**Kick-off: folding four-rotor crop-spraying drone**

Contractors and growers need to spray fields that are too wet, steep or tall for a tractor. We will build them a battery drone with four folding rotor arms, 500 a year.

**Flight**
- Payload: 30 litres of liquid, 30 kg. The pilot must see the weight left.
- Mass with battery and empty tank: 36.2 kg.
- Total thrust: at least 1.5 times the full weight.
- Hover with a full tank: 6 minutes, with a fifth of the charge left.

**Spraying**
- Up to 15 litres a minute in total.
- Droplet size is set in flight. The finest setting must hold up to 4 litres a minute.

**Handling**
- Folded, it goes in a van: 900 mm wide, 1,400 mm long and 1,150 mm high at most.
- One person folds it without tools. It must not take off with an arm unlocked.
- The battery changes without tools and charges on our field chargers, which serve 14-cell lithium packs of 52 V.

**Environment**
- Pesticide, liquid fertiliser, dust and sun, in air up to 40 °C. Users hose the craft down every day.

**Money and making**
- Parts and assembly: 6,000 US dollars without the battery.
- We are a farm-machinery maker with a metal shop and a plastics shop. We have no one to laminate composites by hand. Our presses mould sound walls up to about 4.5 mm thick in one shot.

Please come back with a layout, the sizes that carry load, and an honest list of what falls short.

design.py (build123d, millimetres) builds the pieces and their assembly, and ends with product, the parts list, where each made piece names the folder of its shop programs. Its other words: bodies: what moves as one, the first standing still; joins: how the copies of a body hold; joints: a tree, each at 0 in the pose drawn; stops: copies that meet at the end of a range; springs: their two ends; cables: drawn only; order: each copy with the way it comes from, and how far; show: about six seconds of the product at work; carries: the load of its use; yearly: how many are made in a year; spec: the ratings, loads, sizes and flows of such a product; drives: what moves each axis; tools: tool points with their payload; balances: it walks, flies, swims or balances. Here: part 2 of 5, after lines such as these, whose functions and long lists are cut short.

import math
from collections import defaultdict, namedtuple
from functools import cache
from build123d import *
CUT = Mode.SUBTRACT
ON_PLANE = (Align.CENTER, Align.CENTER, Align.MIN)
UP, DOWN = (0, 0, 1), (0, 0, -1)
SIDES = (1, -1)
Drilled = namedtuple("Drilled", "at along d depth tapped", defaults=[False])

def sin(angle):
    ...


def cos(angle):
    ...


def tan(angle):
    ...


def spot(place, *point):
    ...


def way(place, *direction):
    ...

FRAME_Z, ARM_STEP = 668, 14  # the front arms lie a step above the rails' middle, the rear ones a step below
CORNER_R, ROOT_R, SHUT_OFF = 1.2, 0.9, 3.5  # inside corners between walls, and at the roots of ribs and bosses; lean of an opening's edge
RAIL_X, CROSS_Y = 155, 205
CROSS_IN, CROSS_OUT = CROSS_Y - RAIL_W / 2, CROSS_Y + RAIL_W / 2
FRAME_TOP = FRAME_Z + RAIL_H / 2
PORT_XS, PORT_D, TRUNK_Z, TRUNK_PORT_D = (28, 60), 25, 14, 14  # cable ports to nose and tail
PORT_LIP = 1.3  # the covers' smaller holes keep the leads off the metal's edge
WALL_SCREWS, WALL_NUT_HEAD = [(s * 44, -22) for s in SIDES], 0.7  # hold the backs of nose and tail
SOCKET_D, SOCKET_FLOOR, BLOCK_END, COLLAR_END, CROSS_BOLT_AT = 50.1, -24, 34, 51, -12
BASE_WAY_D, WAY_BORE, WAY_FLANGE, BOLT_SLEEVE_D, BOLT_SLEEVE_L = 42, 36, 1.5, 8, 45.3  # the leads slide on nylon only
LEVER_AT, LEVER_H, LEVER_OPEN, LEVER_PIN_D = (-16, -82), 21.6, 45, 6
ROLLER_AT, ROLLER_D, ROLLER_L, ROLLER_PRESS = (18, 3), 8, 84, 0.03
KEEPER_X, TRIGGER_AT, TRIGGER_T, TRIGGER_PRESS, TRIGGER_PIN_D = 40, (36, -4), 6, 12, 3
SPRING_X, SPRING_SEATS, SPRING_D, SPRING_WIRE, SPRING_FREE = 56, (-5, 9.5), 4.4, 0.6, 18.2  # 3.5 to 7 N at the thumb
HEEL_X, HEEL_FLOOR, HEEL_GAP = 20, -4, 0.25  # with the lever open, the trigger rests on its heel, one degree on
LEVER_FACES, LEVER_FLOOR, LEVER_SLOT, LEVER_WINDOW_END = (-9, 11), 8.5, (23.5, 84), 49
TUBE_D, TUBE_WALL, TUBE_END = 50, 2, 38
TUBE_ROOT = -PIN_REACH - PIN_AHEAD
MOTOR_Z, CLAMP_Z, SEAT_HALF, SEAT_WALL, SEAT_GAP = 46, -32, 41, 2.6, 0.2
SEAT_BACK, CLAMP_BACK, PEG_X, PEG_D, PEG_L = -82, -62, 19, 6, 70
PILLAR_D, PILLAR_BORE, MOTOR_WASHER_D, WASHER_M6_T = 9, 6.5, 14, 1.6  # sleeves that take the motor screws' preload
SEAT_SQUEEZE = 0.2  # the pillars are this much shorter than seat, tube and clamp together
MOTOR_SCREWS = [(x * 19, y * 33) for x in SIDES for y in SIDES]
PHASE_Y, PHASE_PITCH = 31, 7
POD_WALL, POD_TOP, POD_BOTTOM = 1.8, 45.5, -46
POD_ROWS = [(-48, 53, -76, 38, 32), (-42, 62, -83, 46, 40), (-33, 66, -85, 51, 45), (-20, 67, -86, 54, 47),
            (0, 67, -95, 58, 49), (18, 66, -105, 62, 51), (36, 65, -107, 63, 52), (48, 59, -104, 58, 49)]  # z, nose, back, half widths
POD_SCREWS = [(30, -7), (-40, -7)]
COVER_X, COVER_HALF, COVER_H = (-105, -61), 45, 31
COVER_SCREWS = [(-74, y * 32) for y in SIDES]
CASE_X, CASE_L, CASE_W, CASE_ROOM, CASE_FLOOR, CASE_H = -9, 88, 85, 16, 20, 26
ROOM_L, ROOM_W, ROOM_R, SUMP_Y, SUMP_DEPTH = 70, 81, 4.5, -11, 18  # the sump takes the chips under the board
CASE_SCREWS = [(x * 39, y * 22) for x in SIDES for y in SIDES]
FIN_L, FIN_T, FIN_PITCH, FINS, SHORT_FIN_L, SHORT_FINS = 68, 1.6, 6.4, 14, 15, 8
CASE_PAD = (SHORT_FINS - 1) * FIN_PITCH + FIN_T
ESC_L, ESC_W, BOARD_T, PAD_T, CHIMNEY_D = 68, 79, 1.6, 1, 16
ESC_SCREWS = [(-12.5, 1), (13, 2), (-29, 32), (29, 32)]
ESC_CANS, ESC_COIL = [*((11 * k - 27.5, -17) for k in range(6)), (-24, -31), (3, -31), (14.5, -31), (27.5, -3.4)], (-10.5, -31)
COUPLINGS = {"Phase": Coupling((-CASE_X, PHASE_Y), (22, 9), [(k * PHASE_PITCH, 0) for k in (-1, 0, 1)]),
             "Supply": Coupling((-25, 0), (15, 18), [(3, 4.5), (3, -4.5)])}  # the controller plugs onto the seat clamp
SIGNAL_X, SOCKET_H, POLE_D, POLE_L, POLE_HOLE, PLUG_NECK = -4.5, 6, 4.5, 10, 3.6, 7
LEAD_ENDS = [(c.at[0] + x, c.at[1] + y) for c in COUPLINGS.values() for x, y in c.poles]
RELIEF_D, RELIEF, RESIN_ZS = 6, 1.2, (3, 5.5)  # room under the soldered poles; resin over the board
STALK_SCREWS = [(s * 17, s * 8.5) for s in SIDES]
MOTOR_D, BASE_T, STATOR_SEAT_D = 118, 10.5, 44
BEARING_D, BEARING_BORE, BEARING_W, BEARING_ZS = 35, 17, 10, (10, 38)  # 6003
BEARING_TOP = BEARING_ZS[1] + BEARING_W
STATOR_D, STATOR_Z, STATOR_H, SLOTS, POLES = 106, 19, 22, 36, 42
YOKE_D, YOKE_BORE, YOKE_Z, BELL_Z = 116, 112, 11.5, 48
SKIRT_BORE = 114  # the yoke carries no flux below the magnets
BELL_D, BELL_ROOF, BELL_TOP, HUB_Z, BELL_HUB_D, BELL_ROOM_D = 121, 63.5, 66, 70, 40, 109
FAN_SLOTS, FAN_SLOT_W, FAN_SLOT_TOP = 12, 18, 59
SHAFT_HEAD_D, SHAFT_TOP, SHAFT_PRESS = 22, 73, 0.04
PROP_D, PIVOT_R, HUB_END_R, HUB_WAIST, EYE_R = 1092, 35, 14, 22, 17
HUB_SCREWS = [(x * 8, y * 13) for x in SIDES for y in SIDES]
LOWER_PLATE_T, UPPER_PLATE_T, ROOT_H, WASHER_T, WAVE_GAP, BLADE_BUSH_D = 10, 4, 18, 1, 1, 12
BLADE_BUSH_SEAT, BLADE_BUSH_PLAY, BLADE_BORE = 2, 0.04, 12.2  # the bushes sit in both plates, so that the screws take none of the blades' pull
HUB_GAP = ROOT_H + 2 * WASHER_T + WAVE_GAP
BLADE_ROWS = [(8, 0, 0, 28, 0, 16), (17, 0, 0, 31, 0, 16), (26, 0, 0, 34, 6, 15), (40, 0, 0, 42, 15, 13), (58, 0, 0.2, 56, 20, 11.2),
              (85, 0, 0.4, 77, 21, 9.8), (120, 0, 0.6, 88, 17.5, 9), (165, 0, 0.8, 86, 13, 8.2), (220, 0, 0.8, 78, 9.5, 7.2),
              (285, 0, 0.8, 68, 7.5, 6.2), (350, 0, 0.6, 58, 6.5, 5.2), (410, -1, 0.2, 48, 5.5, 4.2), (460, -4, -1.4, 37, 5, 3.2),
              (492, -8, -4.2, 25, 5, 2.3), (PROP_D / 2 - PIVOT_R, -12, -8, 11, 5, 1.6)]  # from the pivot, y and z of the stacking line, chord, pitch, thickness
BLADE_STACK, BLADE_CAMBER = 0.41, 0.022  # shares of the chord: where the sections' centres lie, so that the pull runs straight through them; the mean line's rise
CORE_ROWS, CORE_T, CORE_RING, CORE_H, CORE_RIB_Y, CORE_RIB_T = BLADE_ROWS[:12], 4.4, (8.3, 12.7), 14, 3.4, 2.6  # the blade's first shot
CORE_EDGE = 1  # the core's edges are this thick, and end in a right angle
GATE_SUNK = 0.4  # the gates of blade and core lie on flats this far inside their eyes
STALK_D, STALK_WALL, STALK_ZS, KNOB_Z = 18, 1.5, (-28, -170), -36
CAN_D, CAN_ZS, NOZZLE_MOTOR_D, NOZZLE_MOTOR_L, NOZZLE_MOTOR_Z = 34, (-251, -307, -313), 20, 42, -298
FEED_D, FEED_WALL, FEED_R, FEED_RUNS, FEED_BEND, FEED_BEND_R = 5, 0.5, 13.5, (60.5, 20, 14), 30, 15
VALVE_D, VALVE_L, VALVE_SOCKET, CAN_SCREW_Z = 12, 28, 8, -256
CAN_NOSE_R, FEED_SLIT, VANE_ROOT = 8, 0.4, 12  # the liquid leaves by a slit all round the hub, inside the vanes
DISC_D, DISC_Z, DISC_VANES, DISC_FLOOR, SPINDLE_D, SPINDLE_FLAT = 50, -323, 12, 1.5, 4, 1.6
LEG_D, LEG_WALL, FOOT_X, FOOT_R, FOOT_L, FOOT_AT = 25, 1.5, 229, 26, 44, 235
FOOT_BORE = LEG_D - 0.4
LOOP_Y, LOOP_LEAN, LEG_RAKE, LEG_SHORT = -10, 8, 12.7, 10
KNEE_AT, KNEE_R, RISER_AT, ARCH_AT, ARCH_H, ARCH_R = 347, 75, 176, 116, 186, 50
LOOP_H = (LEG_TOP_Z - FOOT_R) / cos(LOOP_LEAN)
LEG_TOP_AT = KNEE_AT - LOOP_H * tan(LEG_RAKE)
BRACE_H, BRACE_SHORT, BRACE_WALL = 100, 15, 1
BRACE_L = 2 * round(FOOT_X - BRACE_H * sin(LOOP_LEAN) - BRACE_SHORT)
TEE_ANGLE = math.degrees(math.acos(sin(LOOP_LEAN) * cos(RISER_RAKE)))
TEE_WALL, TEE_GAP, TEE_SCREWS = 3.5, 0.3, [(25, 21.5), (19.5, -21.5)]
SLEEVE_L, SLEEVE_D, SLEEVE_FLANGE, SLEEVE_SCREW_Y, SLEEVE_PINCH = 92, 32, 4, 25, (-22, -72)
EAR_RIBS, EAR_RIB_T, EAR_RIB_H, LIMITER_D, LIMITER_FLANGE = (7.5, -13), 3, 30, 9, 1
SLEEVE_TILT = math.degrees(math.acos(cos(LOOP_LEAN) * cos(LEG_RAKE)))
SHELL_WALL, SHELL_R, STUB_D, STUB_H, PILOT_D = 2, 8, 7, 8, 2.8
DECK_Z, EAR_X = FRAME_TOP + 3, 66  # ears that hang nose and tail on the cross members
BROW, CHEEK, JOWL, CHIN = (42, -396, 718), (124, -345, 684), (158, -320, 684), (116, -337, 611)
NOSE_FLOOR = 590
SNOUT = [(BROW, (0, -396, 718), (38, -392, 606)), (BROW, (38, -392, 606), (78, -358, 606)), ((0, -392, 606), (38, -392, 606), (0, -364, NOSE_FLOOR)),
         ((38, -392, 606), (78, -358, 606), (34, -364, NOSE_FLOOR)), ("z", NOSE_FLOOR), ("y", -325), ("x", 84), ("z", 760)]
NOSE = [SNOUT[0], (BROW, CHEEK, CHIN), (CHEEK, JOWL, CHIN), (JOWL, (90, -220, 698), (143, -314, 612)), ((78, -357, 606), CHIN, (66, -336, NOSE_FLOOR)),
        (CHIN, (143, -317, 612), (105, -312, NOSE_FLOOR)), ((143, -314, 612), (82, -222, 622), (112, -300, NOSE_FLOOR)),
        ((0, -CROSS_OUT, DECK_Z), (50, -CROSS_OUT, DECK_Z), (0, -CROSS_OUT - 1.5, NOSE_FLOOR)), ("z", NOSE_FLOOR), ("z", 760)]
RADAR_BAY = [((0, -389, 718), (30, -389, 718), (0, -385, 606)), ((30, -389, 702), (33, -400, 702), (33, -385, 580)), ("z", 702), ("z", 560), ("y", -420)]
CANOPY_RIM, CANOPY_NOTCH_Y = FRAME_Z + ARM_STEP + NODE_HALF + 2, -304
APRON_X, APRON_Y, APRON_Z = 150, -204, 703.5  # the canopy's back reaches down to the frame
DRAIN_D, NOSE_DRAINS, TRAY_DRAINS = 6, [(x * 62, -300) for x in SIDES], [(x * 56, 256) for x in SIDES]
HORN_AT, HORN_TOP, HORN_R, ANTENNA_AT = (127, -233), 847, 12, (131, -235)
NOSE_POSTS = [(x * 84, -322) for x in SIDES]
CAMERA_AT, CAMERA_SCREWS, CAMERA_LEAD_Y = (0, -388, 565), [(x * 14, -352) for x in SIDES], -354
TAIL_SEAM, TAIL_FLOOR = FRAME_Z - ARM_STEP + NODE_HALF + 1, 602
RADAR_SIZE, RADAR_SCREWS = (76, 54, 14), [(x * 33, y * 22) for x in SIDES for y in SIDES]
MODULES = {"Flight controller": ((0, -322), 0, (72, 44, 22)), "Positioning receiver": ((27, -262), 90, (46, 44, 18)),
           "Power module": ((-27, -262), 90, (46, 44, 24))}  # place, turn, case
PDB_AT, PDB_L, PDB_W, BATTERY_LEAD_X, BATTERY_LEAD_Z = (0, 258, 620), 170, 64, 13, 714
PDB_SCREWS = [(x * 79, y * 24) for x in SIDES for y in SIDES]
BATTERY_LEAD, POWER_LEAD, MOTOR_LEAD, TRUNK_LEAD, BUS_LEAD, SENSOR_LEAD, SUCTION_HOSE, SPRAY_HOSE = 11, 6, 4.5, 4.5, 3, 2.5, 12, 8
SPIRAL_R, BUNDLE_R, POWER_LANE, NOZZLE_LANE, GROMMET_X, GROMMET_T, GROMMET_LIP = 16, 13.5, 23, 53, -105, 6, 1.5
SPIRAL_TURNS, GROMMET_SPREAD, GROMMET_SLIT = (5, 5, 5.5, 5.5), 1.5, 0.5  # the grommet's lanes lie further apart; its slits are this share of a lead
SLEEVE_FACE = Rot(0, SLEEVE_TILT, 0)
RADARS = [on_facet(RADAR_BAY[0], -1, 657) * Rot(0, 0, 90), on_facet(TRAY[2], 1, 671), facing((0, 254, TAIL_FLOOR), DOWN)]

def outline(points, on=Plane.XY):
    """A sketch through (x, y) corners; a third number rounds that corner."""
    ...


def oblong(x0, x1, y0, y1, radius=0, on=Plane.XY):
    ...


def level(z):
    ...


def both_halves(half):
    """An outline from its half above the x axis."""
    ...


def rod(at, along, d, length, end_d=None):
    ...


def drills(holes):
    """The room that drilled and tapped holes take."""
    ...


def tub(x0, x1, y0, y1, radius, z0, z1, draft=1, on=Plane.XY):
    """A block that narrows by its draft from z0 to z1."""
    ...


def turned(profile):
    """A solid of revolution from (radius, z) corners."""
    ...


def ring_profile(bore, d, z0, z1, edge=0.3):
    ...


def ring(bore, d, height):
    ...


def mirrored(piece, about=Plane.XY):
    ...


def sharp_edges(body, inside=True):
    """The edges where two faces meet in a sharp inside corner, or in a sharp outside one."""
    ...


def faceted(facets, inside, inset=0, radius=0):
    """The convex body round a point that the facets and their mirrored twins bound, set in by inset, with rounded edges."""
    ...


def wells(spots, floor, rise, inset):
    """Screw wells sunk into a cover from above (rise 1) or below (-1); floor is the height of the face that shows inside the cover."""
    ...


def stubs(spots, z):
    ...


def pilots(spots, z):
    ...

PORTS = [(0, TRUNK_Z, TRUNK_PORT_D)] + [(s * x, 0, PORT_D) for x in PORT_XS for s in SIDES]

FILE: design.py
def make_latch_lever():
    back, front = LEVER_FACES
    plan = [(-12, 5), (-9, back, 5), (70, back, 10), (92, 5, 12), (128, 5, 2), (128, front, 2), (3, front, 6)]
    with BuildPart() as lever:
        extrude(outline(plan), LEVER_H / 2, both=True)
        for start, end, floor in ((HEEL_X - 4, LEVER_SLOT[1], HEEL_FLOOR), (*LEVER_SLOT, LEVER_FLOOR), (LEVER_SLOT[0], LEVER_WINDOW_END, front)):
            with BuildSketch(Plane.XZ.offset(-floor)), Locations(((start + end) / 2, 0)):
                SlotOverall(end - start, TRIGGER_T + 0.4)
            extrude(amount=30, mode=CUT)
        add(rod((KEEPER_X, front, 0), (0, -1, 0), 12, 7), mode=CUT)
        add(rod((SPRING_X, SPRING_SEATS[1], 0), (0, -1, 0), 4.6, 5), mode=CUT)
        for at, d in (((0, 0), LEVER_PIN_D + 0.05), (ROLLER_AT, ROLLER_D), (TRIGGER_AT, TRIGGER_PIN_D)):
            with Locations(at):
                Hole(d / 2)
    return lever.part


def make_lock_roller():
    """Plain and pressed into the lever: 200 N sideways at the pod bend it to 370 MPa, with no notch."""
    return turned(ring_profile(0, ROLLER_D + ROLLER_PRESS, -ROLLER_L / 2, ROLLER_L / 2, 0.6))


def make_trigger():
    """In the lever's coordinates: the hook under the keeper's head, the tail for the thumb, a toe and a heel that stop on the lever."""
    heel = HEEL_FLOOR - HEEL_GAP
    plan = [(HEEL_X, -8.5, 2), (62, -8.5, 6), (68, -11, 3), (78, -11, 2), (78, -0.15), (75, -0.15), (70, -3, 4), (43, -3, 4), (35.3, 1.5, 2),
            (35.3, 8.2, 0.8), (37.75, 8.2), (37.75, 8.5), (36.4, 11), (31, 11, 1), (31, heel, 3.2), (HEEL_X, heel)]
    with BuildPart() as trigger:
        extrude(outline(plan), TRIGGER_T / 2, both=True)
        with Locations(TRIGGER_AT):
            Hole((TRIGGER_PIN_D + 0.05) / 2)
        add(rod((SPRING_X, SPRING_SEATS[0], 0), (0, 1, 0), 4.6, 5), mode=CUT)
    return trigger.part


KEEPER_THREAD = 5
KEEPER_STUD = [(0, -KEEPER_THREAD), (2, -KEEPER_THREAD), (2.5, 0.5 - KEEPER_THREAD), (2.5, 0), (3.7, 0), (3.7, 4.4), (1.3, 9.8), (0, 9.8)]
KEEPER_NECK, KEEPER_RELIEF = (4.5, 1, 4), (3.9, -1.5, 0)  # diameter, from, to
KEEPER_SLOT_W, KEEPER_SLOT_Z = 1.2, 7


def make_keeper_stud():
    with BuildPart() as stud:
        revolve(outline(KEEPER_STUD, Plane.XZ), Axis.Z)
        for d, *ends in (KEEPER_NECK, KEEPER_RELIEF):
            revolve(oblong(d / 2, 5, *ends, 0, Plane.XZ), Axis.Z, mode=CUT)
        with Locations((0, 0, KEEPER_SLOT_Z)):
            Box(10, KEEPER_SLOT_W, 3, align=ON_PLANE, mode=CUT)
    return stud.part


def make_trigger_spring():
    return ring(SPRING_D - 2 * SPRING_WIRE, SPRING_D, SPRING_SEATS[1] - SPRING_SEATS[0])


def make_arm_tube():
    root = TUBE_ROOT + SOCKET_FLOOR + WAY_FLANGE
    with BuildPart() as tube:
        with BuildSketch(Plane.YZ.offset(root)):
            Circle(TUBE_D / 2)
            Circle(TUBE_D / 2 - TUBE_WALL, mode=CUT)
        extrude(amount=TUBE_END - root)
        add(rod((TUBE_ROOT + CROSS_BOLT_AT, -TUBE_D, 0), (0, 1, 0), 5.2, 2 * TUBE_D), mode=CUT)
        add(rod((PEG_X, 0, -TUBE_D), UP, PEG_D + 0.1, 2 * TUBE_D), mode=CUT)
        extrude(oblong(-44, 4, -12, 12, 8), -TUBE_D, mode=CUT)  # way down to the controller
    return tube.part


def make_arm_grommet():
    """A bulkhead in the tube that grips the leads and the hose, which go in by its slits; its x points to the tube's floor."""
    with BuildPart() as grommet:
        Cylinder(TUBE_D / 2 - TUBE_WALL + 0.2, GROMMET_T, align=ON_PLANE)
        for lane, d in ((0, BUS_LEAD), (POWER_LANE, POWER_LEAD), (-POWER_LANE, POWER_LEAD), (-NOZZLE_LANE, SPRAY_HOSE), (NOZZLE_LANE, MOTOR_LEAD)):
            with PolarLocations(SPIRAL_R, 1, GROMMET_SPREAD * lane):
                Hole(d / 2)
                Box(TUBE_D / 2, GROMMET_SLIT * d, GROMMET_T, align=(Align.MIN, Align.CENTER, Align.MIN), mode=CUT)
    return grommet.part


# ---------------------------------------------------------------- pod


def saddle(back, height, ribs, pads=()):
    """A ribbed box (its plate at z = 0) that reaches to just short of the tube's axis."""
    top, w = height - SEAT_GAP, SEAT_WALL
    with BuildPart() as box:
        add(tub(back, TUBE_END, -SEAT_HALF, SEAT_HALF, 6, 0, top, 0.5))
        add(tub(back + w, TUBE_END - w, w - SEAT_HALF, SEAT_HALF - w, 3.5, w, top + 1, -0.5), mode=CUT)
        add([tub(x - 1.2, x + 1.2, 1 - SEAT_HALF, SEAT_HALF - 1, 0, 1, top, 0.5) for x in ribs])
        add([rod((x, y, 1), UP, PILLAR_D + 5.4, top - 1, PILLAR_D + 4.5) for x, y in MOTOR_SCREWS])
        add([rod((PEG_X, 0, 1), UP, PEG_D + 5, top - 1, PEG_D + 4.1), *pads])
        fillet(sharp_edges(box.part), CORNER_R)
        add([rod((x, y, 0), UP, PILLAR_D + 0.1, height, PILLAR_D + 0.95) for x, y in MOTOR_SCREWS], mode=CUT)
        add(rod((PEG_X, 0, w), UP, PEG_D + 0.03, top, PEG_D + 0.85), mode=CUT)
        add(rod((back - 1, 0, height), (1, 0, 0), TUBE_D, 200), mode=CUT)
    return box.part


def coupling_plan(name, more=0, on=Plane.XY):
    x, y = (size / 2 + more for size in COUPLINGS[name].size)
    return oblong(-x, x, -y, y, 3 + more, on)


def make_motor_seat():
    """Bonded upside down on the tube and pinned through it; its pilot enters the motor base and backs the lower bearing."""
    with BuildPart() as seat:
        add(saddle(SEAT_BACK, MOTOR_Z, (-60, -40, -PEG_X, PEG_X)))
        for s in SIDES:
            extrude(Pos(0, s * PHASE_Y) * coupling_plan("Phase"), SEAT_WALL + CORNER_R, mode=CUT)
        add(rod((0, 0, 0), DOWN, BEARING_D - 0.2, BEARING_ZS[0], BEARING_D - 0.6))
        add(rod((0, 0, 0), DOWN, BEARING_D - 5.4, BEARING_ZS[0], BEARING_D - 5), mode=CUT)
        fillet([edge for edge in sharp_edges(seat.part) if edge.center().Z < 0.1], ROOT_R)
        add(stubs(COVER_SCREWS, SEAT_WALL))
        add(pilots(COVER_SCREWS, SEAT_WALL), mode=CUT)
    return seat.part


MOTOR_PILLAR = ring_profile(PILLAR_BORE, PILLAR_D, 0, MOTOR_Z - CLAMP_Z - SEAT_SQUEEZE, 0.2)


def make_motor_pillar():
    """Seat and clamp squeeze the tube; then washer, pillar and motor base come up solid."""
    return turned(MOTOR_PILLAR)


CLAMP_SPOTS = [(CASE_X + x, y) for x, y in CASE_SCREWS]
CLAMP_HOLES = [Drilled((x, s * SEAT_HALF, z - CLAMP_Z), (0, -s, 0), 1.8, 10) for x, z in POD_SCREWS for s in SIDES]


def make_seat_clamp(drilled=True):
    outer, inner = ([tub(x - 2.5, x + 2.5, *sorted((s * 29, s * (SEAT_HALF - 1.8))), 0, 1, -CLAMP_Z - SEAT_GAP, 0.5) for s in SIDES] for x, _ in POD_SCREWS)  # pads for the shells' screws
    with BuildPart() as clamp:
        add(saddle(CLAMP_BACK, -CLAMP_Z, (-PEG_X, PEG_X), inner))
        add(outer)
        add(stubs(CLAMP_SPOTS, SEAT_WALL))
        add(pilots(CLAMP_SPOTS, SEAT_WALL), mode=CUT)
        for name, coupling in COUPLINGS.items():
            extrude(Pos(CASE_X, 0) * Pos(*coupling.at) * coupling_plan(name), SEAT_WALL + CORNER_R, mode=CUT)
        add([rod((CASE_X, 0, 0), UP, CHIMNEY_D, SEAT_WALL + CORNER_R), rod((CLAMP_BACK + 6, 0, 0), UP, 4, SEAT_WALL)], mode=CUT)  # for the hose, and a drain
        if drilled:
            add(drills(CLAMP_HOLES), mode=CUT)
    return clamp.part


POD_SIDE = Plane.XZ  # the moulded half lies on this plane's front, toward -y


@cache
def pod_body(inset):
    sections = []
    for z, nose, back, wide, narrow in POD_ROWS:
        less = inset * (1.6 if z < -40 else 1.05)
        nose, back, wide, narrow = nose - less, back + less, wide - less, narrow - less
        half = [(nose, 0), (0.92 * nose, 0.56 * wide), (0.58 * nose, 0.92 * wide), (0, wide), (back / 2, (wide + narrow) / 2), (back + 16, narrow - 1), (back + 4, narrow - 17), (back, 0)]
        steps = [0, 3.2, 6.3, 10.1, 14.6, 17.8, 20, 23.1]
        sections.append(Wire([Edge.make_spline([Vector(x, s * y, z) for x, y in half], [Vector(-0.5, s * 10), Vector(-0.6, -s * 10)], parameters=steps, scale=False) for s in SIDES]))
    roof = [(-80, POD_TOP - 1 - inset), (0, POD_TOP - inset), (80, POD_TOP - 1 - inset), (80, POD_BOTTOM + 2 + inset), (0, POD_BOTTOM + inset), (-80, POD_BOTTOM + 2 + inset)]
    with BuildPart() as pod:
        add(Solid.make_loft(sections))
        extrude(outline(roof, Plane.YZ), 150, both=True, mode=Mode.INTERSECT)
    return pod.part


def pod_hollows(inset):
    """The eyebrow scoop, the panel, the step toward the arm and the screw wells of the half toward -y."""
    scoop = [outline([(-18 - more, -1 - inset - drop), (32 + more, -1 - inset - drop), (26 + more / 2, 16 + inset + rise, 9), (-12 - more / 2, 16 + inset + rise, 9)], POD_SIDE.offset(y - inset))
             for y, more, drop, rise in ((52, inset, 0, 0), (68, 26 + inset, 1, 14))]
    shoulder = Plane((-56, inset - 52.5, 20), (cos(8), -sin(8), 0), (-sin(8), -cos(8), -0.09))
    ledge = [oblong(-70, more, -25 - more, more, 5 + more, shoulder.offset(depth)) for depth, more in ((0, inset / 2), (10, 8 + inset / 2))]
    return [*(Solid.make_loft([face.outer_wire() for face in ends], ruled=True) for ends in (scoop, ledge)),
            tub(-29 - inset, 23 + inset, -28 - inset, -14 + inset, 3, 48.5 - inset, 60, -25, POD_SIDE),
            *(rod((x, inset - SEAT_HALF - POD_WALL + 0.2, z), (0, -1, 0), 6.4 + 2 * inset, 24, 7.2 + 2 * inset) for x, z in sorted(POD_SCREWS))]


def pod_room():
    """The inside of that half, its corners rounded; the outer screw well merges with scoop and panel."""
    *apart, merged = pod_hollows(POD_WALL)
    with BuildPart() as room:
        add(pod_body(POD_WALL))
        split(bisect_by=POD_SIDE, keep=Keep.TOP)
        fillet([edge for edge in sharp_edges(room.part, inside=False) if edge.center().Y < -1], ROOT_R)
        for hollow in apart:
            add(hollow, mode=CUT)
            fillet([edge for edge in sharp_edges(room.part, inside=False) if edge.center().Y < -1], ROOT_R)
        add(merged, mode=CUT)
    return room.part


LAMP_NOTCH = [(-12.5, -50), (12.5, -50), (5.5, 3), (0, 3 + 5.5 * tan(SHUT_OFF)), (-5.5, 3)]


def pod_openings():
    """Where tube, seat, controller and lamp pass through the shell."""
    return [rod((-130, 0, 0), (1, 0, 0), TUBE_D + 1, 62),
            tub(SEAT_BACK - 3.3, TUBE_END + 3.3, 36, 60, 0, -1, SEAT_HALF + 0.5, SHUT_OFF, POD_SIDE),
            tub(CASE_X - CASE_L / 2 - 3.8, CASE_X + CASE_L / 2 + 3.8, -62, CLAMP_Z + 1, 4, -1, 70, SHUT_OFF, POD_SIDE),
            Solid.extrude(outline(LAMP_NOTCH, Plane.YZ.offset(45.5).rotated((0, 0, SHUT_OFF))), (40, 0, 0))]


@cache
def make_pod_shell_right():
    with BuildPart() as shell:
        add(pod_body(0))
        add(pod_hollows(0), mode=CUT)
        fillet(sharp_edges(shell.part), ROOT_R)
        split(bisect_by=POD_SIDE, keep=Keep.TOP)
        add(pod_room(), mode=CUT)
        add(pod_openings(), mode=CUT)
        extrude(oblong(-13, 27, 2, 13, 4, POD_SIDE.offset(44)), 20, mode=CUT)  # vent
        add([rod((x, -38, z), (0, -1, 0), 2.5, 8) for x, z in POD_SCREWS], mode=CUT)
    return shell.part


def make_pod_shell_left():
    return mirrored(make_pod_shell_right(), POD_SIDE)


def pod_cover_form(inset, rounded=False):
    (x0, x1), half = COVER_X, COVER_HALF - inset
    rows = [(-inset, 0), (COVER_H - 8 - inset / 2, 0.8), (COVER_H - inset, 6)]
    with BuildPart() as cover:
        loft([oblong(x0 + inset + less, x1 - inset - less / 2, less - half, half - less, r - inset, level(z)) for (z, less), r in zip(rows, (9, 9, 7))], ruled=True)
        if rounded:
            fillet([edge for edge in cover.edges().filter_by(Plane.XY) if edge.center().Z > 0], SHELL_WALL)
        add(wells(COVER_SCREWS, 0, 1, inset), mode=CUT)
        if rounded:
            fillet([edge for edge in sharp_edges(cover.part, inside=False) if edge.center().Z > 0], CORNER_R)
    return cover.part


def make_pod_cover():
    with BuildPart() as cover:
        add(pod_cover_form(0))
        add([tub(x - 1.2, x + 1.2, -COVER_HALF - 1.5, COVER_HALF + 1.5, 0, 0, COVER_H - 9, 1) for x in (-93, -83, -73)])
        fillet(sharp_edges(cover.part), ROOT_R)
        add([pod_cover_form(SHELL_WALL, rounded=True), *wells(COVER_SCREWS, 0, 1, 0)], mode=CUT)
        add([rod((x, y, -1), UP, 3.9, 5) for x, y in COVER_SCREWS], mode=CUT)
    return cover.part


def controller_room(z):
    return oblong(-ROOM_L / 2, ROOM_L / 2, -ROOM_W / 2, ROOM_W / 2, ROOM_R, level(z))


RESIN_TOP = PAD_T + BOARD_T + RESIN_ZS[1] - CASE_ROOM
CASE_DRAINS = [Drilled((0, s * CASE_W / 2, RESIN_TOP + 2.2), (0, -s, 0), 4, 3) for s in SIDES]


def make_controller_case():
    """Sheds the bridge's 28 W in hover from 0.022 m2, 26 K above the air."""
    with BuildPart() as case:
        with BuildSketch():
            RectangleRounded(CASE_L, CASE_W, 9)
        extrude(amount=-CASE_FLOOR)
        with BuildSketch(level(-CASE_FLOOR)):
            with GridLocations(0, FIN_PITCH, 1, FINS):
                Rectangle(FIN_L, FIN_T)
            Rectangle(CASE_L, CASE_PAD + 1, mode=CUT)
            RectangleRounded(CASE_PAD, CASE_PAD, 18)
            with GridLocations(CASE_L - SHORT_FIN_L - 2, FIN_PITCH, 2, SHORT_FINS):
                Rectangle(SHORT_FIN_L, FIN_T)
            with Locations(CASE_SCREWS):
                Rectangle(9, 6, mode=CUT)
        extrude(amount=CASE_FLOOR - CASE_H)
        extrude(controller_room(0), -CASE_ROOM, mode=CUT)
        extrude(oblong(-ROOM_L / 2, ROOM_L / 2, -ROOM_W / 2, SUMP_Y, ROOM_R), -SUMP_DEPTH, mode=CUT)
        add([*(rod((x, y, -CASE_ROOM), DOWN, RELIEF_D, RELIEF) for x, y in LEAD_ENDS), *drills(CASE_DRAINS)], mode=CUT)
        for spots, d in ((CASE_SCREWS, 3.9), (ESC_SCREWS, 3), (STALK_SCREWS, 4), ([(0, 0)], CHIMNEY_D)):
            with Locations(spots):
                Hole(d / 2)
    return case.part


def make_drain_eyelet():
    return turned([(1.5, -2), (2, -2), (2, 0), (3.5, 0), (3, 0.8), (1.5, 0.8)])


def controller_sheet(thickness):
    with BuildPart() as sheet:
        with BuildSketch():
            Rectangle(ESC_L, ESC_W)
            chamfer(vertices(), 3)
            Circle(CHIMNEY_D / 2, mode=CUT)
            with Locations(ESC_SCREWS):
                Circle(1.6, mode=CUT)
        extrude(amount=thickness)
    return sheet.part


def make_controller_board():
    with BuildPart() as board:
        add(controller_sheet(BOARD_T))
        with Locations(LEAD_ENDS):
            Hole(POLE_HOLE / 2)
    return board.part


def make_thermal_pad():
    """Ceramic-filled silicone of 3 W/m K."""
    with BuildPart() as pad:
        add(controller_sheet(PAD_T))
        split(bisect_by=Plane.XZ.offset(-SUMP_Y), keep=Keep.BOTTOM)
        with Locations(LEAD_ENDS):
            Hole(RELIEF_D / 2 - 1)
    return pad.part


def make_potting():
    """The resin fills the case from its floor; it is drawn only above the flat parts"""
    with BuildPart() as resin:
        with BuildSketch(level(RESIN_ZS[0])):
            add(controller_room(0))
            Circle(CHIMNEY_D / 2, mode=CUT)
            with Locations(ESC_CANS):
                Rectangle(10.6, 10.6, mode=CUT)
            with Locations(ESC_COIL):
                Rectangle(6.6, 6.6, mode=CUT)
            add([Pos(*coupling.at) * coupling_plan(name) for name, coupling in COUPLINGS.items()], mode=CUT)
        extrude(amount=RESIN_ZS[1] - RESIN_ZS[0])
    return resin.part


def make_coupling_socket(name):
    """Soldered to the board; its poles stand out of the resin."""
    r, top, tail = POLE_D / 2, SOCKET_H + POLE_L, POLE_HOLE / 2 - 0.1
    with BuildPart() as socket:
        extrude(coupling_plan(name), SOCKET_H)
        with Locations(COUPLINGS[name].poles):
            add(turned([(0, -BOARD_T - 0.5), (tail, -BOARD_T - 0.5), (tail, SOCKET_H), (r, SOCKET_H), (r, top - 1.5), (r - 1, top), (0, top)]))
    return socket.part


def make_coupling_plug(name):
    """A rubber body that buttons into the seat clamp and seals on the socket; the leads' crimped contacts click into it from above."""
    face, barb = PAD_T + BOARD_T + SOCKET_H - CASE_ROOM, COUPLINGS[name].size[1] / 2 + 1
    with BuildPart() as plug:
        extrude(coupling_plan(name, 0.9), face)
        extrude(coupling_plan(name, 0.1), PLUG_NECK)
        add(tub(-4, 4, -barb, barb, 0, SEAT_WALL, PLUG_NECK - 1, 20))
        add([rod((x, y, face), UP, POLE_D, POLE_L + 0.5) for x, y in COUPLINGS[name].poles], mode=CUT)
    return plug.part


def make_arm_lamp():
    with BuildPart() as lamp:
        extrude(outline([(-11, -44), (11, -44), (5, 2.5), (-5, 2.5)], Plane.YZ.offset(TUBE_END)), 30)
        extrude(outline([(TUBE_END, 3), (TUBE_END, -34), (47, -34), (47, -44), (60, -44), (66, -32), (66, 3)], Plane.XZ), 20, both=True, mode=Mode.INTERSECT)
        add(rod((TUBE_END + 2, 0, 0), (-1, 0, 0), TUBE_D - 1, 2))
        add(rod((TUBE_END, 0, 0), (-1, 0, 0), TUBE_D - 2 * TUBE_WALL - 0.1, 12))
    return lamp.part


# ---------------------------------------------------------------- motor

BORE_LEAD = 1  # chamfer of the bearing bore, clear of the root of the seat's pilot
MOTOR_BASE = [(BEARING_D / 2 + BORE_LEAD, 0), (MOTOR_D / 2 - 1, 0), (MOTOR_D / 2, 1), (MOTOR_D / 2, BASE_T - 1), (MOTOR_D / 2 - 1, BASE_T), (24, BASE_T), (24, STATOR_Z),
              (STATOR_SEAT_D / 2 - 0.02, STATOR_Z), (STATOR_SEAT_D / 2 - 0.02, STATOR_Z + STATOR_H), (20.5, STATOR_Z + STATOR_H + 2), (20.5, BEARING_TOP + 2),
              (15.5, BEARING_TOP + 2), (15.5, BEARING_TOP), (BEARING_D / 2, BEARING_TOP), (BEARING_D / 2, BORE_LEAD)]


def make_motor_base():
    with BuildPart() as base:
        revolve(outline(MOTOR_BASE, Plane.XZ), Axis.Z)
        for s in SIDES:  # windows for air, drainage and the phase leads
            extrude(outline(both_halves([(s * 26, 24, 4.5), (s * 37, 40, 4.5), (s * 53, 16, 12)])), BASE_T, mode=CUT)
            extrude(outline([(-12, s * 26, 4.5), (12, s * 26, 4.5), (12, s * 54, 4.5), (-12, s * 54, 4.5)]), BASE_T, mode=CUT)
        with Locations(MOTOR_SCREWS):
            Hole(3)
    return base.part


MOTOR_BELL = [(BEARING_BORE / 2, BELL_Z - 4), (YOKE_BORE / 2 - 0.5, BELL_Z - 4), (YOKE_BORE / 2 - 0.02, BELL_Z - 3.5), (YOKE_BORE / 2 - 0.02, BELL_Z), (YOKE_D / 2, BELL_Z),
              (YOKE_D / 2 + 0.5, FAN_SLOT_TOP), (BELL_D / 2, BELL_ROOF - 1), (BELL_D / 2, BELL_TOP - 1), (BELL_D / 2 - 1, BELL_TOP), (BELL_HUB_D / 2, BELL_TOP),
              (BELL_HUB_D / 2, HUB_Z), (SHAFT_HEAD_D / 2 + 0.1, HUB_Z), (SHAFT_HEAD_D / 2 + 0.1, BELL_TOP), (BEARING_BORE / 2 + 0.5, BELL_TOP), (BEARING_BORE / 2, BELL_TOP - 0.5)]
BELL_HUB_Z = 56


def make_motor_bell():
    """The rotor's top; the slots in its skirt work as a fan."""
    room = [(0, BELL_Z - 4), (BELL_ROOM_D / 2, BELL_Z - 4), (BELL_ROOM_D / 2, BELL_ROOF), (BELL_HUB_D / 2, BELL_ROOF), (BELL_HUB_D / 2, BELL_HUB_Z),
            (11.2, BELL_HUB_Z), (11.2, BEARING_TOP), (0, BEARING_TOP)]
    with BuildPart() as bell:
        revolve(outline(MOTOR_BELL, Plane.XZ), Axis.Z)
        revolve(outline(room, Plane.XZ), Axis.Z, mode=CUT)
        with BuildSketch(level(FAN_SLOT_TOP)), PolarLocations(YOKE_D / 2, FAN_SLOTS):
            Rectangle(16, FAN_SLOT_W)
        extrude(amount=-30, mode=CUT)
        add([rod((x, y, BELL_HUB_Z), UP, 4, HUB_Z - BELL_HUB_Z) for x, y in HUB_SCREWS], mode=CUT)
    return bell.part


ROTOR_YOKE = [*ring_profile(SKIRT_BORE, YOKE_D, YOKE_Z, BELL_Z)[:-1], (YOKE_BORE / 2, BELL_Z), (YOKE_BORE / 2, STATOR_Z), (SKIRT_BORE / 2, STATOR_Z - 1)]
YOKE_GROOVES, YOKE_GROOVE_W, YOKE_GROOVE_D = (21, 33), 1, YOKE_D - 0.6


def make_rotor_yoke():
    with BuildPart() as yoke:
        revolve(outline(ROTOR_YOKE, Plane.XZ), Axis.Z)
        for z in YOKE_GROOVES:
            revolve(oblong(YOKE_GROOVE_D / 2, YOKE_D, z, z + YOKE_GROOVE_W, 0, Plane.XZ), Axis.Z, mode=CUT)
    return yoke.part


SHAFT_END, SHAFT_THREAD = BEARING_ZS[0] + 0.2, 16
MOTOR_SHAFT = [(0, SHAFT_END), (BEARING_BORE / 2 - 0.6, SHAFT_END), (BEARING_BORE / 2, SHAFT_END + 1), (BEARING_BORE / 2, BEARING_TOP), ((BEARING_BORE + SHAFT_PRESS) / 2, BEARING_TOP + 1),
               ((BEARING_BORE + SHAFT_PRESS) / 2, BELL_TOP), (SHAFT_HEAD_D / 2 - 0.02, BELL_TOP), (SHAFT_HEAD_D / 2 - 0.02, SHAFT_TOP - 0.5), (SHAFT_HEAD_D / 2 - 0.5, SHAFT_TOP), (0, SHAFT_TOP)]


def make_motor_shaft():
    with BuildPart() as shaft:
        revolve(outline(MOTOR_SHAFT, Plane.XZ), Axis.Z)
        for z, along, d, core in ((SHAFT_END, UP, 6, 5), (SHAFT_TOP, DOWN, 5, 4.2)):
            add([rod((0, 0, z), along, d, SHAFT_THREAD), rod((0, 0, z), along, core, SHAFT_THREAD + 3)], mode=CUT)
    return shaft.part


SPACER_L = BEARING_ZS[1] - BEARING_ZS[0] - BEARING_W
BEARING_SPACER = ring_profile(31, BEARING_D - 0.1, 0, SPACER_L)
SHAFT_SPACER = ring_profile(BEARING_BORE + 0.2, 21, 0, SPACER_L)
RETAINER_T = 3
SHAFT_RETAINER = ring_profile(6.6, 22, 0, RETAINER_T)


def make_bearing_spacer():
    return turned(BEARING_SPACER)


def make_shaft_spacer():
    """Between the inner rings, so that the retainer's screw doesn't clamp through the balls."""
    return turned(SHAFT_SPACER)


def make_shaft_retainer():
    return turned(SHAFT_RETAINER)


def make_stator():
    with BuildPart() as stator:
        with BuildSketch():
            Circle(38)
            with PolarLocations(29.5, 8):
                Circle(4.5, mode=CUT)
            with PolarLocations(STATOR_D / 2 - 8, SLOTS):
                Rectangle(15.8, 3.6)
            Circle(STATOR_SEAT_D / 2, mode=CUT)
        extrude(amount=STATOR_H)
        with Locations((0, 0, STATOR_H / 2)), PolarLocations(45, SLOTS):
            Box(11, 6.4, STATOR_H + 8)
    return stator.part


def make_magnet_ring():
    with BuildPart() as magnets:
        with BuildSketch():
            Circle(YOKE_BORE / 2)
            Circle(YOKE_BORE / 2 - 0.6, mode=CUT)
            with PolarLocations(STATOR_D / 2 + 1.6, POLES):
                Rectangle(2.2, 6.5)
        extrude(amount=STATOR_H)
    return magnets.part


# ---------------------------------------------------------------- propeller


def hub_plate(thickness, holes):
    reach = PIVOT_R + HUB_END_R
    with BuildPart() as plate:
        extrude(outline(both_halves([(reach, HUB_END_R - 1, 12), (0, HUB_WAIST, 30), (-reach, HUB_END_R - 1, 12)])), thickness)
        for spots, d in holes:
            with Locations(spots):
                Hole(d / 2)
    return plate.part


PIVOTS = [(s * PIVOT_R, 0) for s in SIDES]
PILOT_DEPTH = SHAFT_TOP - HUB_Z + 0.2

def make_lower_hub_plate():
    with BuildPart() as plate:
        add(hub_plate(LOWER_PLATE_T, [(PIVOTS, 8), (HUB_SCREWS, 4.5), ([(0, 0)], 5.5)]))
        Cylinder(SHAFT_HEAD_D / 2, PILOT_DEPTH, align=ON_PLANE, mode=CUT)
        with Locations(Plane.XY.offset(LOWER_PLATE_T)), Locations(PIVOTS):
            Hole(BLADE_BUSH_D / 2, BLADE_BUSH_SEAT)
    return plate.part


def make_upper_hub_plate():
    with BuildPart() as plate:
        add(hub_plate(UPPER_PLATE_T, [(PIVOTS, 8.4), ([(0, 0)], 5.5)]))
        with Locations(PIVOTS):
            Cylinder(BLADE_BUSH_D / 2, BLADE_BUSH_SEAT, align=ON_PLANE, mode=CUT)
    return plate.part


POST_R = PIVOT_R - EYE_R - 0.5
HUB_POST = [(2.75, 0), (5, 0), (5, HUB_GAP - 6), (POST_R - 0.5, HUB_GAP - 6), (POST_R, HUB_GAP - 5.5), (POST_R, HUB_GAP - 0.5), (POST_R - 0.5, HUB_GAP), (2.75, HUB_GAP)]
BLADE_BUSH = ring_profile(8.2, BLADE_BUSH_D - BLADE_BUSH_PLAY, -BLADE_BUSH_SEAT, HUB_GAP + BLADE_BUSH_SEAT)


def make_hub_post():
    return turned(HUB_POST)


def make_blade_bush():
    return turned(BLADE_BUSH)


def blade_point(row, along, above=0):
    """A point of a blade section: a share of the chord behind the leading edge, and a height over the mean line."""
    x, y, z, chord, pitch, _ = row
    back = (along - BLADE_STACK) * chord
    above += BLADE_CAMBER * chord * (4 * along * (1 - along) - 0.75)
    return Vector(x, y - back * cos(pitch) - above * sin(pitch), z - back * sin(pitch) + above * cos(pitch))


def gate_land(r):
    """What is cut off the back of an eye of that radius, to sink its gate."""
    flat = GATE_SUNK - r
    return Solid.extrude(outline(both_halves([(flat, 0), (flat + 0.2, ROOT_H), (-r - 1, ROOT_H)]), Plane.XZ.offset(r)), (0, 2 * r, 0))


@cache
def blade_form():
    """A solid eye and a thick neck that runs out into a 9 % aerofoil."""
    foil = [(1, 0), (0.75, 0.46), (0.5, 0.85), (0.27, 1), (0.1, 0.82), (0.025, 0.46)]
    sections = []
    for row in BLADE_ROWS:
        upper, lower = ([blade_point(row, a, s * (0.45 + t * (row[5] / 2 - 0.45))) for a, t in foil] for s in SIDES)
        skin = Edge.make_spline(upper + [blade_point(row, 0)] + lower[::-1], parameters=list(range(13)))
        sections.append(Wire([skin, Edge.make_line(lower[0], upper[0])]))
    half, bore = ROOT_H / 2, BLADE_BORE / 2
    eye = both_halves([(EYE_R, 0), (EYE_R - 0.2, half, 0.6), (bore + 0.1, half), (bore, 0)])
    with BuildPart() as blade:
        add(Solid.make_loft(sections))
        Cylinder(bore + 1, ROOT_H, mode=CUT)
        revolve(outline(eye, Plane.XZ.rotated((0, 0, 180))), Axis.Z)
        add(gate_land(EYE_R), mode=CUT)
    return blade.part


@cache
def make_blade_core_ccw():
    """The blade is too thick for one shot: this core is moulded first and the rest over it"""
    sections, (inner, outer), bore, half = [], CORE_RING, BLADE_BORE / 2, CORE_H / 2
    for row in CORE_ROWS:
        front, back, t = 2.4 / row[3], min(1 - 2 / row[5], 0.85), min(row[5] / 3, CORE_T) / 2
        nose, tail = CORE_EDGE / 2, max(0.55 * t, CORE_EDGE / 2)
        upper = [(front, 0), (front + nose / row[3], nose), (front + 4 / row[3], t), (0.45 * back, t), (0.8 * back, t), (back - tail / row[3], tail), (back, 0)]
        sections.append(Wire.make_polygon([blade_point(row, *p) for p in both_halves(upper)]))
    with BuildPart() as core:
        add(Solid.make_loft(sections, ruled=True))
        revolve(outline(both_halves([(outer, 0), (outer - 0.15, half), (inner + 0.15, half), (inner, 1.4), (bore, 1.4)]), Plane.XZ.rotated((0, 0, 180))), Axis.Z)
        add(gate_land(outer), mode=CUT)
        for s in SIDES:
            loft([outline(both_halves([(CORE_RIB_T / 2, 0), (1, h), (-1, h), (-CORE_RIB_T / 2, 0)]), Plane((x, s * CORE_RIB_Y, 0), (0, 1, 0), (1, 0, 0)))
                  for x, h in ((inner + 1, half - 0.3), (44, CORE_T - 1))], ruled=True)
        for row in CORE_ROWS[5::2]:  # pips keep it in the middle of the second mould
            add([rod(blade_point(row, 0.27), along, 4, row[5] / 2 - 0.4, 0.8) for along in (UP, DOWN)])
    return core.part


def make_blade_core_cw():
    return mirrored(make_blade_core_ccw(), Plane.XZ)


@cache
def make_blade_ccw():
    with BuildPart() as blade:
        add(blade_form())
        add(make_blade_core_ccw(), mode=CUT)
    return blade.part


def make_blade_cw():
    return mirrored(make_blade_ccw(), Plane.XZ)


# ---------------------------------------------------------------- nozzle

STALK_BORE, STALK_SEAT = STALK_D / 2 - STALK_WALL, STALK_D / 2 + 0.05
STALK_HEAD = [(STALK_BORE, 0), (23.5, 0), (24, -0.5), (24, -6), (23, -7), (14, -7), (14, -56), (11, -67), (STALK_SEAT, -67), (STALK_SEAT, STALK_ZS[0]), (STALK_BORE, STALK_ZS[0])]
STALK_HEAD_HOLES = [Drilled((0, 14, KNOB_Z), (0, -1, 0), 5, 8, True), *[Drilled((x, y, 0), DOWN, 4.5, 8) for x, y in STALK_SCREWS]]


def make_stalk_head():
    with BuildPart() as head:
        revolve(outline(STALK_HEAD, Plane.XZ), Axis.Z)
        add(drills(STALK_HEAD_HOLES), mode=CUT)
    return head.part


STALK_TUBE_HOLES = [Drilled((0, STALK_D / 2, KNOB_Z - STALK_ZS[1]), (0, -1, 0), 3.6, 4)]


def make_stalk_tube():
    with BuildPart() as tube:
        add(ring(2 * STALK_BORE, STALK_D, STALK_ZS[0] - STALK_ZS[1]))
        add(drills(STALK_TUBE_HOLES), mode=CUT)
    return tube.part


HOUSING_END, HOUSING_R = CAN_ZS[0] - 11, 19.2
HOUSING_ROOM = [(STALK_BORE, STALK_ZS[1]), (STALK_BORE + 0.2, -174), (16.3, -216), (16.7, CAN_ZS[0]), (CAN_D / 2 + 0.15, CAN_ZS[0]), (CAN_D / 2 + 0.25, HOUSING_END)]
HOUSING_HOLES = [Drilled((s * HOUSING_R, 0, CAN_SCREW_Z), (-s, 0, 0), 3.2, 4) for s in SIDES]
HOUSING_DRAIN = Drilled((0, -HOUSING_R, CAN_ZS[0] + 1), (0, 1, 0), 3.2, 4)


def make_nozzle_housing(drilled=True):
    outside = [(HOUSING_R, HOUSING_END), (18.7, -214, 40), (11.2, -172, 60), (10.6, -150), (STALK_SEAT + 0.15, -150), (STALK_SEAT - 0.03, STALK_ZS[1])]
    with BuildPart() as housing:
        revolve(outline(HOUSING_ROOM + outside, Plane.XZ), Axis.Z)
        if drilled:
            add(drills([*HOUSING_HOLES, HOUSING_DRAIN]), mode=CUT)
    return housing.part


NOZZLE_CAN = [(NOZZLE_MOTOR_D / 2 + 0.02, CAN_ZS[0]), (CAN_D / 2 - 0.3, CAN_ZS[0]), (CAN_D / 2, CAN_ZS[0] - 0.3), (CAN_D / 2, CAN_ZS[1] + 0.5), (CAN_D / 2 - 0.5, CAN_ZS[1]), (CAN_NOSE_R, CAN_ZS[1]),
              (CAN_NOSE_R, CAN_ZS[2]), (6, CAN_ZS[2]), (6, CAN_ZS[2] + 5), (4, CAN_ZS[2] + 5), (4, NOZZLE_MOTOR_Z), (NOZZLE_MOTOR_D / 2 + 0.02, NOZZLE_MOTOR_Z)]
CAN_HOLES = [Drilled((FEED_R, 0, CAN_ZS[0]), DOWN, FEED_D + 0.1, CAN_ZS[0] - CAN_ZS[1] + 1), *(Drilled((0, s * CAN_D / 2, CAN_SCREW_Z), (0, -s, 0), 3, 9, True) for s in SIDES)]


def make_nozzle_can():
    with BuildPart() as can:
        revolve(outline(NOZZLE_CAN, Plane.XZ), Axis.Z)
        add(drills(CAN_HOLES), mode=CUT)
    return can.part


RING_SEAT, RING_TOP, RING_ROOM, RING_FLOOR = CAN_D / 2 + 0.03, CAN_ZS[1] + 7, CAN_D / 2 - 1.2, CAN_ZS[2] + 1.2
FEED_RING = [(CAN_NOSE_R + FEED_SLIT, CAN_ZS[2]), (RING_SEAT, CAN_ZS[2]), (RING_SEAT + 1.2, RING_FLOOR), (RING_SEAT + 1.2, RING_TOP - 0.4), (RING_SEAT + 0.8, RING_TOP),
             (RING_SEAT + 0.3, RING_TOP), (RING_SEAT, RING_TOP - 0.5), (RING_SEAT, CAN_ZS[1]), (RING_ROOM, CAN_ZS[1]), (RING_ROOM, RING_FLOOR), (CAN_NOSE_R + FEED_SLIT, RING_FLOOR)]


def make_feed_ring():
    """Closes a ring chamber under the feed pipe."""
    return turned(FEED_RING)


FEED_JOG = (-FEED_RUNS[1] * sin(FEED_BEND), FEED_RUNS[0] + FEED_RUNS[1] * cos(FEED_BEND))
FEED_PATH = [(0, 0), (0, FEED_RUNS[0], FEED_BEND_R), (*FEED_JOG, FEED_BEND_R), (FEED_JOG[0], FEED_JOG[1] + FEED_RUNS[2])]


def bent_tube(path, d, wall):
    """A tube along (x, y, bend radius) corners."""
    with BuildPart() as tube:
        with BuildLine() as line:
            Polyline(*[p[:2] for p in path])
            for x, y, radius in path[1:-1]:
                fillet(line.vertices().sort_by_distance((x, y, 0))[0], radius)
        with BuildSketch(Plane(path[0], UP, Vector(path[1][:2]) - Vector(path[0]))):
            Circle(d / 2)
            Circle(d / 2 - wall, mode=CUT)
        sweep(path=line.wire())
    return tube.part


def make_feed_pipe():
    return bent_tube(FEED_PATH, FEED_D, FEED_WALL)


def spindle(play):
    """The nozzle motor's shaft end, with its flat."""
    with BuildPart() as end:
        with BuildSketch(level(DISC_FLOOR)):
            Circle(SPINDLE_D / 2 + play)
            split(bisect_by=Plane.YZ.offset(SPINDLE_FLAT + play), keep=Keep.BOTTOM)
        extrude(amount=9 - DISC_FLOOR)
    return end.part


def make_spray_disc():
    with BuildPart() as disc:
        revolve(outline([(0, 0), (DISC_D / 2, 0), (DISC_D / 2 - 0.3, 2), (4.6, 2), (4.4, 9), (0, 9)], Plane.XZ), Axis.Z)
        with PolarLocations(0, DISC_VANES):
            add(tub(VANE_ROOT, DISC_D / 2 - 1.5, -0.8, 0.8, 0, 1, 6, 2))
        add([spindle(0.06), rod((0, 0, 0), UP, 2.2, 3)], mode=CUT)
    return disc.part


def make_nozzle_motor():
    return ring(SPINDLE_D + 0.1, NOZZLE_MOTOR_D, NOZZLE_MOTOR_L)


def make_nozzle_spindle():
    with BuildPart() as shaft:
        add(spindle(0))
        add(rod((0, 0, 9), UP, SPINDLE_D, 54))
        add(rod((0, 0, DISC_FLOOR), UP, 2, 6), mode=CUT)
    return shaft.part


def make_drip_valve():
    """In line between hose and feed pipe; it opens at 0.2 bar, and a full tank presses with 0.05."""
    r, top = VALVE_D / 2, VALVE_L - VALVE_SOCKET
    return turned([(FEED_D / 2, -VALVE_SOCKET), (r - 1, -VALVE_SOCKET), (r, 0), (r, top), (2, top), (2, 0), (FEED_D / 2, 0)])


def make_stalk_knob():
    """Its dog point enters the tube, and the shoulder behind it clamps the tube."""
    return turned([(0, -6.3), (1.75, -6.3), (1.75, -5), (2.5, -5), (2.5, 1), (12, 1), (12, 7), (10, 9), (6, 9), (6, 11), (0, 11)])


# ---------------------------------------------------------------- landing gear

HALF_LOOP = [(LEG_TOP_AT + LEG_SHORT * sin(LEG_RAKE), LOOP_H - LEG_SHORT * cos(LEG_RAKE)), (KNEE_AT, 0, KNEE_R), (RISER_AT, 0, ARCH_R), (ARCH_AT, ARCH_H, ARCH_R)]
LOOP_PATH = HALF_LOOP + [(-p[0], *p[1:]) for p in reversed(HALF_LOOP)]


def make_leg_loop():
    return bent_tube(LOOP_PATH, LEG_D, LEG_WALL)


def make_cross_brace():
    return ring(LEG_D - 2 * BRACE_WALL, LEG_D, BRACE_L)


SLEEVE_HOLES = [Drilled((0, 0, -SLEEVE_L), UP, LEG_D, SLEEVE_L - LEG_SHORT), Drilled((SLEEVE_PINCH[0], 6, SLEEVE_PINCH[1]), (0, -1, 0), 4.5, 12),
                *[Drilled((0, s * SLEEVE_SCREW_Y, 0), tuple(way(SLEEVE_FACE, *DOWN)), LIMITER_D, SLEEVE_FLANGE + 1) for s in SIDES]]
SLEEVE_EAR = 5.2 + SLEEVE_PINCH[1] * tan(0.5)


def sleeve_room():
    """The cored bore and the clamping slit."""
    return [rod((0, 0, -SLEEVE_L), UP, LEG_D - 0.2, SLEEVE_L + 10, LEG_D - 2.4), tub(-40, 0, -1.4, 1.4, 0, -SLEEVE_L, -48, 0.6)]


def gusset_pocket():
    return tub(-31, -14.6, -2.2, 2.2, 0, 14, -44, 0.8)


def make_leg_socket(drilled=True):
    """A slit sleeve on a slanted flange, with a rib on each side of both ears; the gusset carries the clamping screw."""
    gusset = [oblong(x, -13, -half, half, 0, level(z)) for x, z in ((-36, 12), (-28, -SLEEVE_L)) for half in [5.2 + z * tan(0.5)]]
    face = Plane(SLEEVE_FACE)
    with BuildPart() as socket:
        add(rod((0, 0, -SLEEVE_L), UP, SLEEVE_D - 2, SLEEVE_L + 10, SLEEVE_D + 0.1))
        loft(gusset, ruled=True)
        for x in EAR_RIBS:
            top = -x * tan(SLEEVE_TILT) - 2
            loft([oblong(x - t / 2, x + t / 2, -y, y, 0, level(z)) for z, t, y in ((top, EAR_RIB_T, SLEEVE_SCREW_Y + 5), (top - EAR_RIB_H, EAR_RIB_T - 0.7, 5))], ruled=True)
        split(bisect_by=face, keep=Keep.BOTTOM)
        extrude(outline(both_halves([(18, 10, 8), (11.5, SLEEVE_SCREW_Y + 9, 5), (-17.5, SLEEVE_SCREW_Y + 9, 5), (-37.5, 6, 2)]), face), -SLEEVE_FLANGE, taper=SLEEVE_TILT + 1)
        add(sleeve_room(), mode=CUT)
        add(gusset_pocket(), mode=CUT)
        if drilled:
            add([*drills(SLEEVE_HOLES), rod((0, 0, -LEG_SHORT), UP, LEG_D, 6, LEG_D - 12 * tan(59))], mode=CUT)
    return socket.part


def make_socket_limiter():
    r = LIMITER_D / 2
    return turned([(3.3, 0), (r, 0), (r, SLEEVE_FLANGE), (6.5, SLEEVE_FLANGE), (6.5, SLEEVE_FLANGE + LIMITER_FLANGE), (3.3, SLEEVE_FLANGE + LIMITER_FLANGE)])


TEE_RISER = Vector(cos(TEE_ANGLE), sin(TEE_ANGLE))


def tee_tubes():
    return [rod(TEE_RISER * -80, TEE_RISER, LEG_D, 160), rod((0, 0, 0), (1, 0, 0), LEG_D, 100)]


@cache
def make_tee_half_left():
    d = LEG_D + 2 * TEE_WALL
    with BuildPart() as tee:
        revolve(outline([(-35, 0), (35, 0), (33, d / 2), (-33, d / 2)], Plane.XY.rotated((0, 0, TEE_ANGLE))), Axis((0, 0, 0), TEE_RISER))
        revolve(outline([(0, 0), (57, 0), (55, d / 2 - 0.2), (0, d / 2 - 0.2)]), Axis.X)
        extrude(outline([(8, 31), (27, 29, 5), (48, 12), (48, -12), (22, -30, 5), (2, -31)]), TEE_WALL + TEE_GAP, taper=2)
        add(tee_tubes(), mode=CUT)
        split(bisect_by=level(TEE_GAP), keep=Keep.TOP)
        with Locations(TEE_SCREWS):
            Hole(2.25)
    return tee.part


def make_tee_half_right():
    return mirrored(make_tee_half_left())


def make_foot():
    end, r = FOOT_L / 2, FOOT_R
    return turned(both_halves([(r, 5), (r - 2, 6), (r - 2, 8), (r - 0.5, 9), (r - 2, end - 5, 4), (r - 8, end), (FOOT_BORE / 2, end)]))


# ---------------------------------------------------------------- nose and tail

FRONT_EARS, REAR_EARS = ([(s * EAR_X, y) for s in SIDES] for y in (-CROSS_Y, CROSS_Y))
PDB_SPOTS = [(x, PDB_AT[1] + y) for x, y in PDB_SCREWS]
MODULE_PLACES = {name: Pos(*at, NOSE_FLOOR + SHELL_WALL + STUB_H) * Rot(0, 0, turn) for name, (at, turn, _) in MODULES.items()}
MODULE_EARS = {name: [(s * (size[0] / 2 + 5), 0) for s in SIDES] for name, (_, _, size) in MODULES.items()}
MODULE_SOCKETS = {name: [(14 * (k - (size[0] // 14 - 1) / 2), s * 10, size[2]) for s in SIDES for k in range(size[0] // 14)] for name, (_, _, size) in MODULES.items()}


def radar_holes(place):
    return [Drilled(tuple(spot(place, x, y, 0)), tuple(way(place, *DOWN)), 3.4, 4) for x, y in RADAR_SCREWS]


def port_holes(end):
    return [Drilled((x, end * CROSS_OUT, FRAME_Z + z), (0, end, 0), d - 2 * PORT_LIP * (d == PORT_D), 4) for x, z, d in PORTS + [(*at, 4.5) for at in WALL_SCREWS]]


NOSE_HOLES = radar_holes(RADARS[0]) + port_holes(-1) + [Drilled(tuple(RADARS[0].position), tuple(way(RADARS[0], *DOWN)), 8, 4), Drilled((0, CAMERA_LEAD_Y, NOSE_FLOOR), UP, 8, 4)]
TRAY_HOLES = port_holes(1) + [h for p in RADARS[1:] for h in (*radar_holes(p), Drilled(tuple(p.position), tuple(way(p, *DOWN)), 8, 4))]
NOSE_HOLES += [Drilled((x, y, NOSE_FLOOR), UP, DRAIN_D, 4) for x, y in NOSE_DRAINS]
TRAY_HOLES += [Drilled((x, y, TAIL_FLOOR), UP, DRAIN_D, 4) for x, y in TRAY_DRAINS]


def ears(spots):
    """Tabs that lie on a cross member."""
    with BuildPart() as tabs:
        for x, y in spots:
            out = math.copysign(1, y)
            extrude(oblong(x - 11, x + 11, *sorted((y - out * 9, out * (CROSS_OUT + 1.5))), 0, level(FRAME_TOP)), DECK_Z - FRAME_TOP)
            add(rod((x, y, FRAME_TOP), UP, 4.5, 5), mode=CUT)
    return tabs.part


def under_seam():
    """All below the seam between nose housing and front canopy."""
    seam = [(BROW[0], BROW[2]), (CHEEK[0], CHEEK[2]), (300, CHEEK[2]), (300, 500)]
    return Solid.extrude(outline(seam + [(-x, z) for x, z in reversed(seam)], Plane.XZ.offset(100)), (0, -400, 0))


def under_nose_rim():
    return under_seam() - Solid.make_box(600, 200, 100, Plane((-300, -290, DECK_Z)))


def under_canopy_rim():
    notch = outline([(CANOPY_NOTCH_Y - 10, 660), (CANOPY_NOTCH_Y, CANOPY_RIM), (-100, CANOPY_RIM), (-100, 660)], Plane.YZ.offset(-300))
    apron = tub(-APRON_X, APRON_X, APRON_Y, -90, 0, CANOPY_RIM + 1, APRON_Z, 5)
    return under_seam() + Solid.extrude(notch, (600, 0, 0)) - apron


@cache
def nose_form(inset, radius=0):
    with BuildPart() as nose:
        add(faceted(NOSE, (0, -300, 660), inset, radius))
        add(faceted(SNOUT, (0, -350, 660), inset, radius))
        add(faceted(RADAR_BAY, (0, -400, 660), -inset, CORNER_R), mode=CUT)
        add(wells(NOSE_POSTS, DECK_Z - STUB_H, -1, inset), mode=CUT)
        if radius:
            fillet(sharp_edges(nose.part, inside=False), ROOT_R)
    return nose.part


FLOOR_SPOTS = CAMERA_SCREWS + [tuple(spot(MODULE_PLACES[name], *ear))[:2] for name in MODULES for ear in MODULE_EARS[name]]


def make_nose_housing(drilled=True):
    with BuildPart() as nose:
        add(nose_form(0))
        add(nose_form(SHELL_WALL, SHELL_WALL + CORNER_R), mode=CUT)
        add(under_nose_rim(), mode=Mode.INTERSECT)
        add(ears(FRONT_EARS))
        for spots, z in ((NOSE_POSTS, DECK_Z - STUB_H), (FLOOR_SPOTS, NOSE_FLOOR + SHELL_WALL)):
            add(stubs(spots, z))
            add(pilots(spots, z), mode=CUT)
        if drilled:
            add(drills(NOSE_HOLES), mode=CUT)
    return nose.part


def horn(side, inset):
    """A fin along the arm that covers an antenna."""
    with BuildPart() as fin:
        for z, length, width, slope, shift in ((724, 65, 15, 0, 0), (HORN_TOP - HORN_R, 42, 5, 12, -4)):
            with BuildSketch(Pos(side * HORN_AT[0], HORN_AT[1], z) * Rot(0, 0, side * 45 - 90) * Rot(0, slope, 0) * Pos(shift, 0)):
                Rectangle(length, width)
        loft(ruled=True)
        offset(amount=HORN_R - inset, kind=Kind.ARC)
    return fin.part
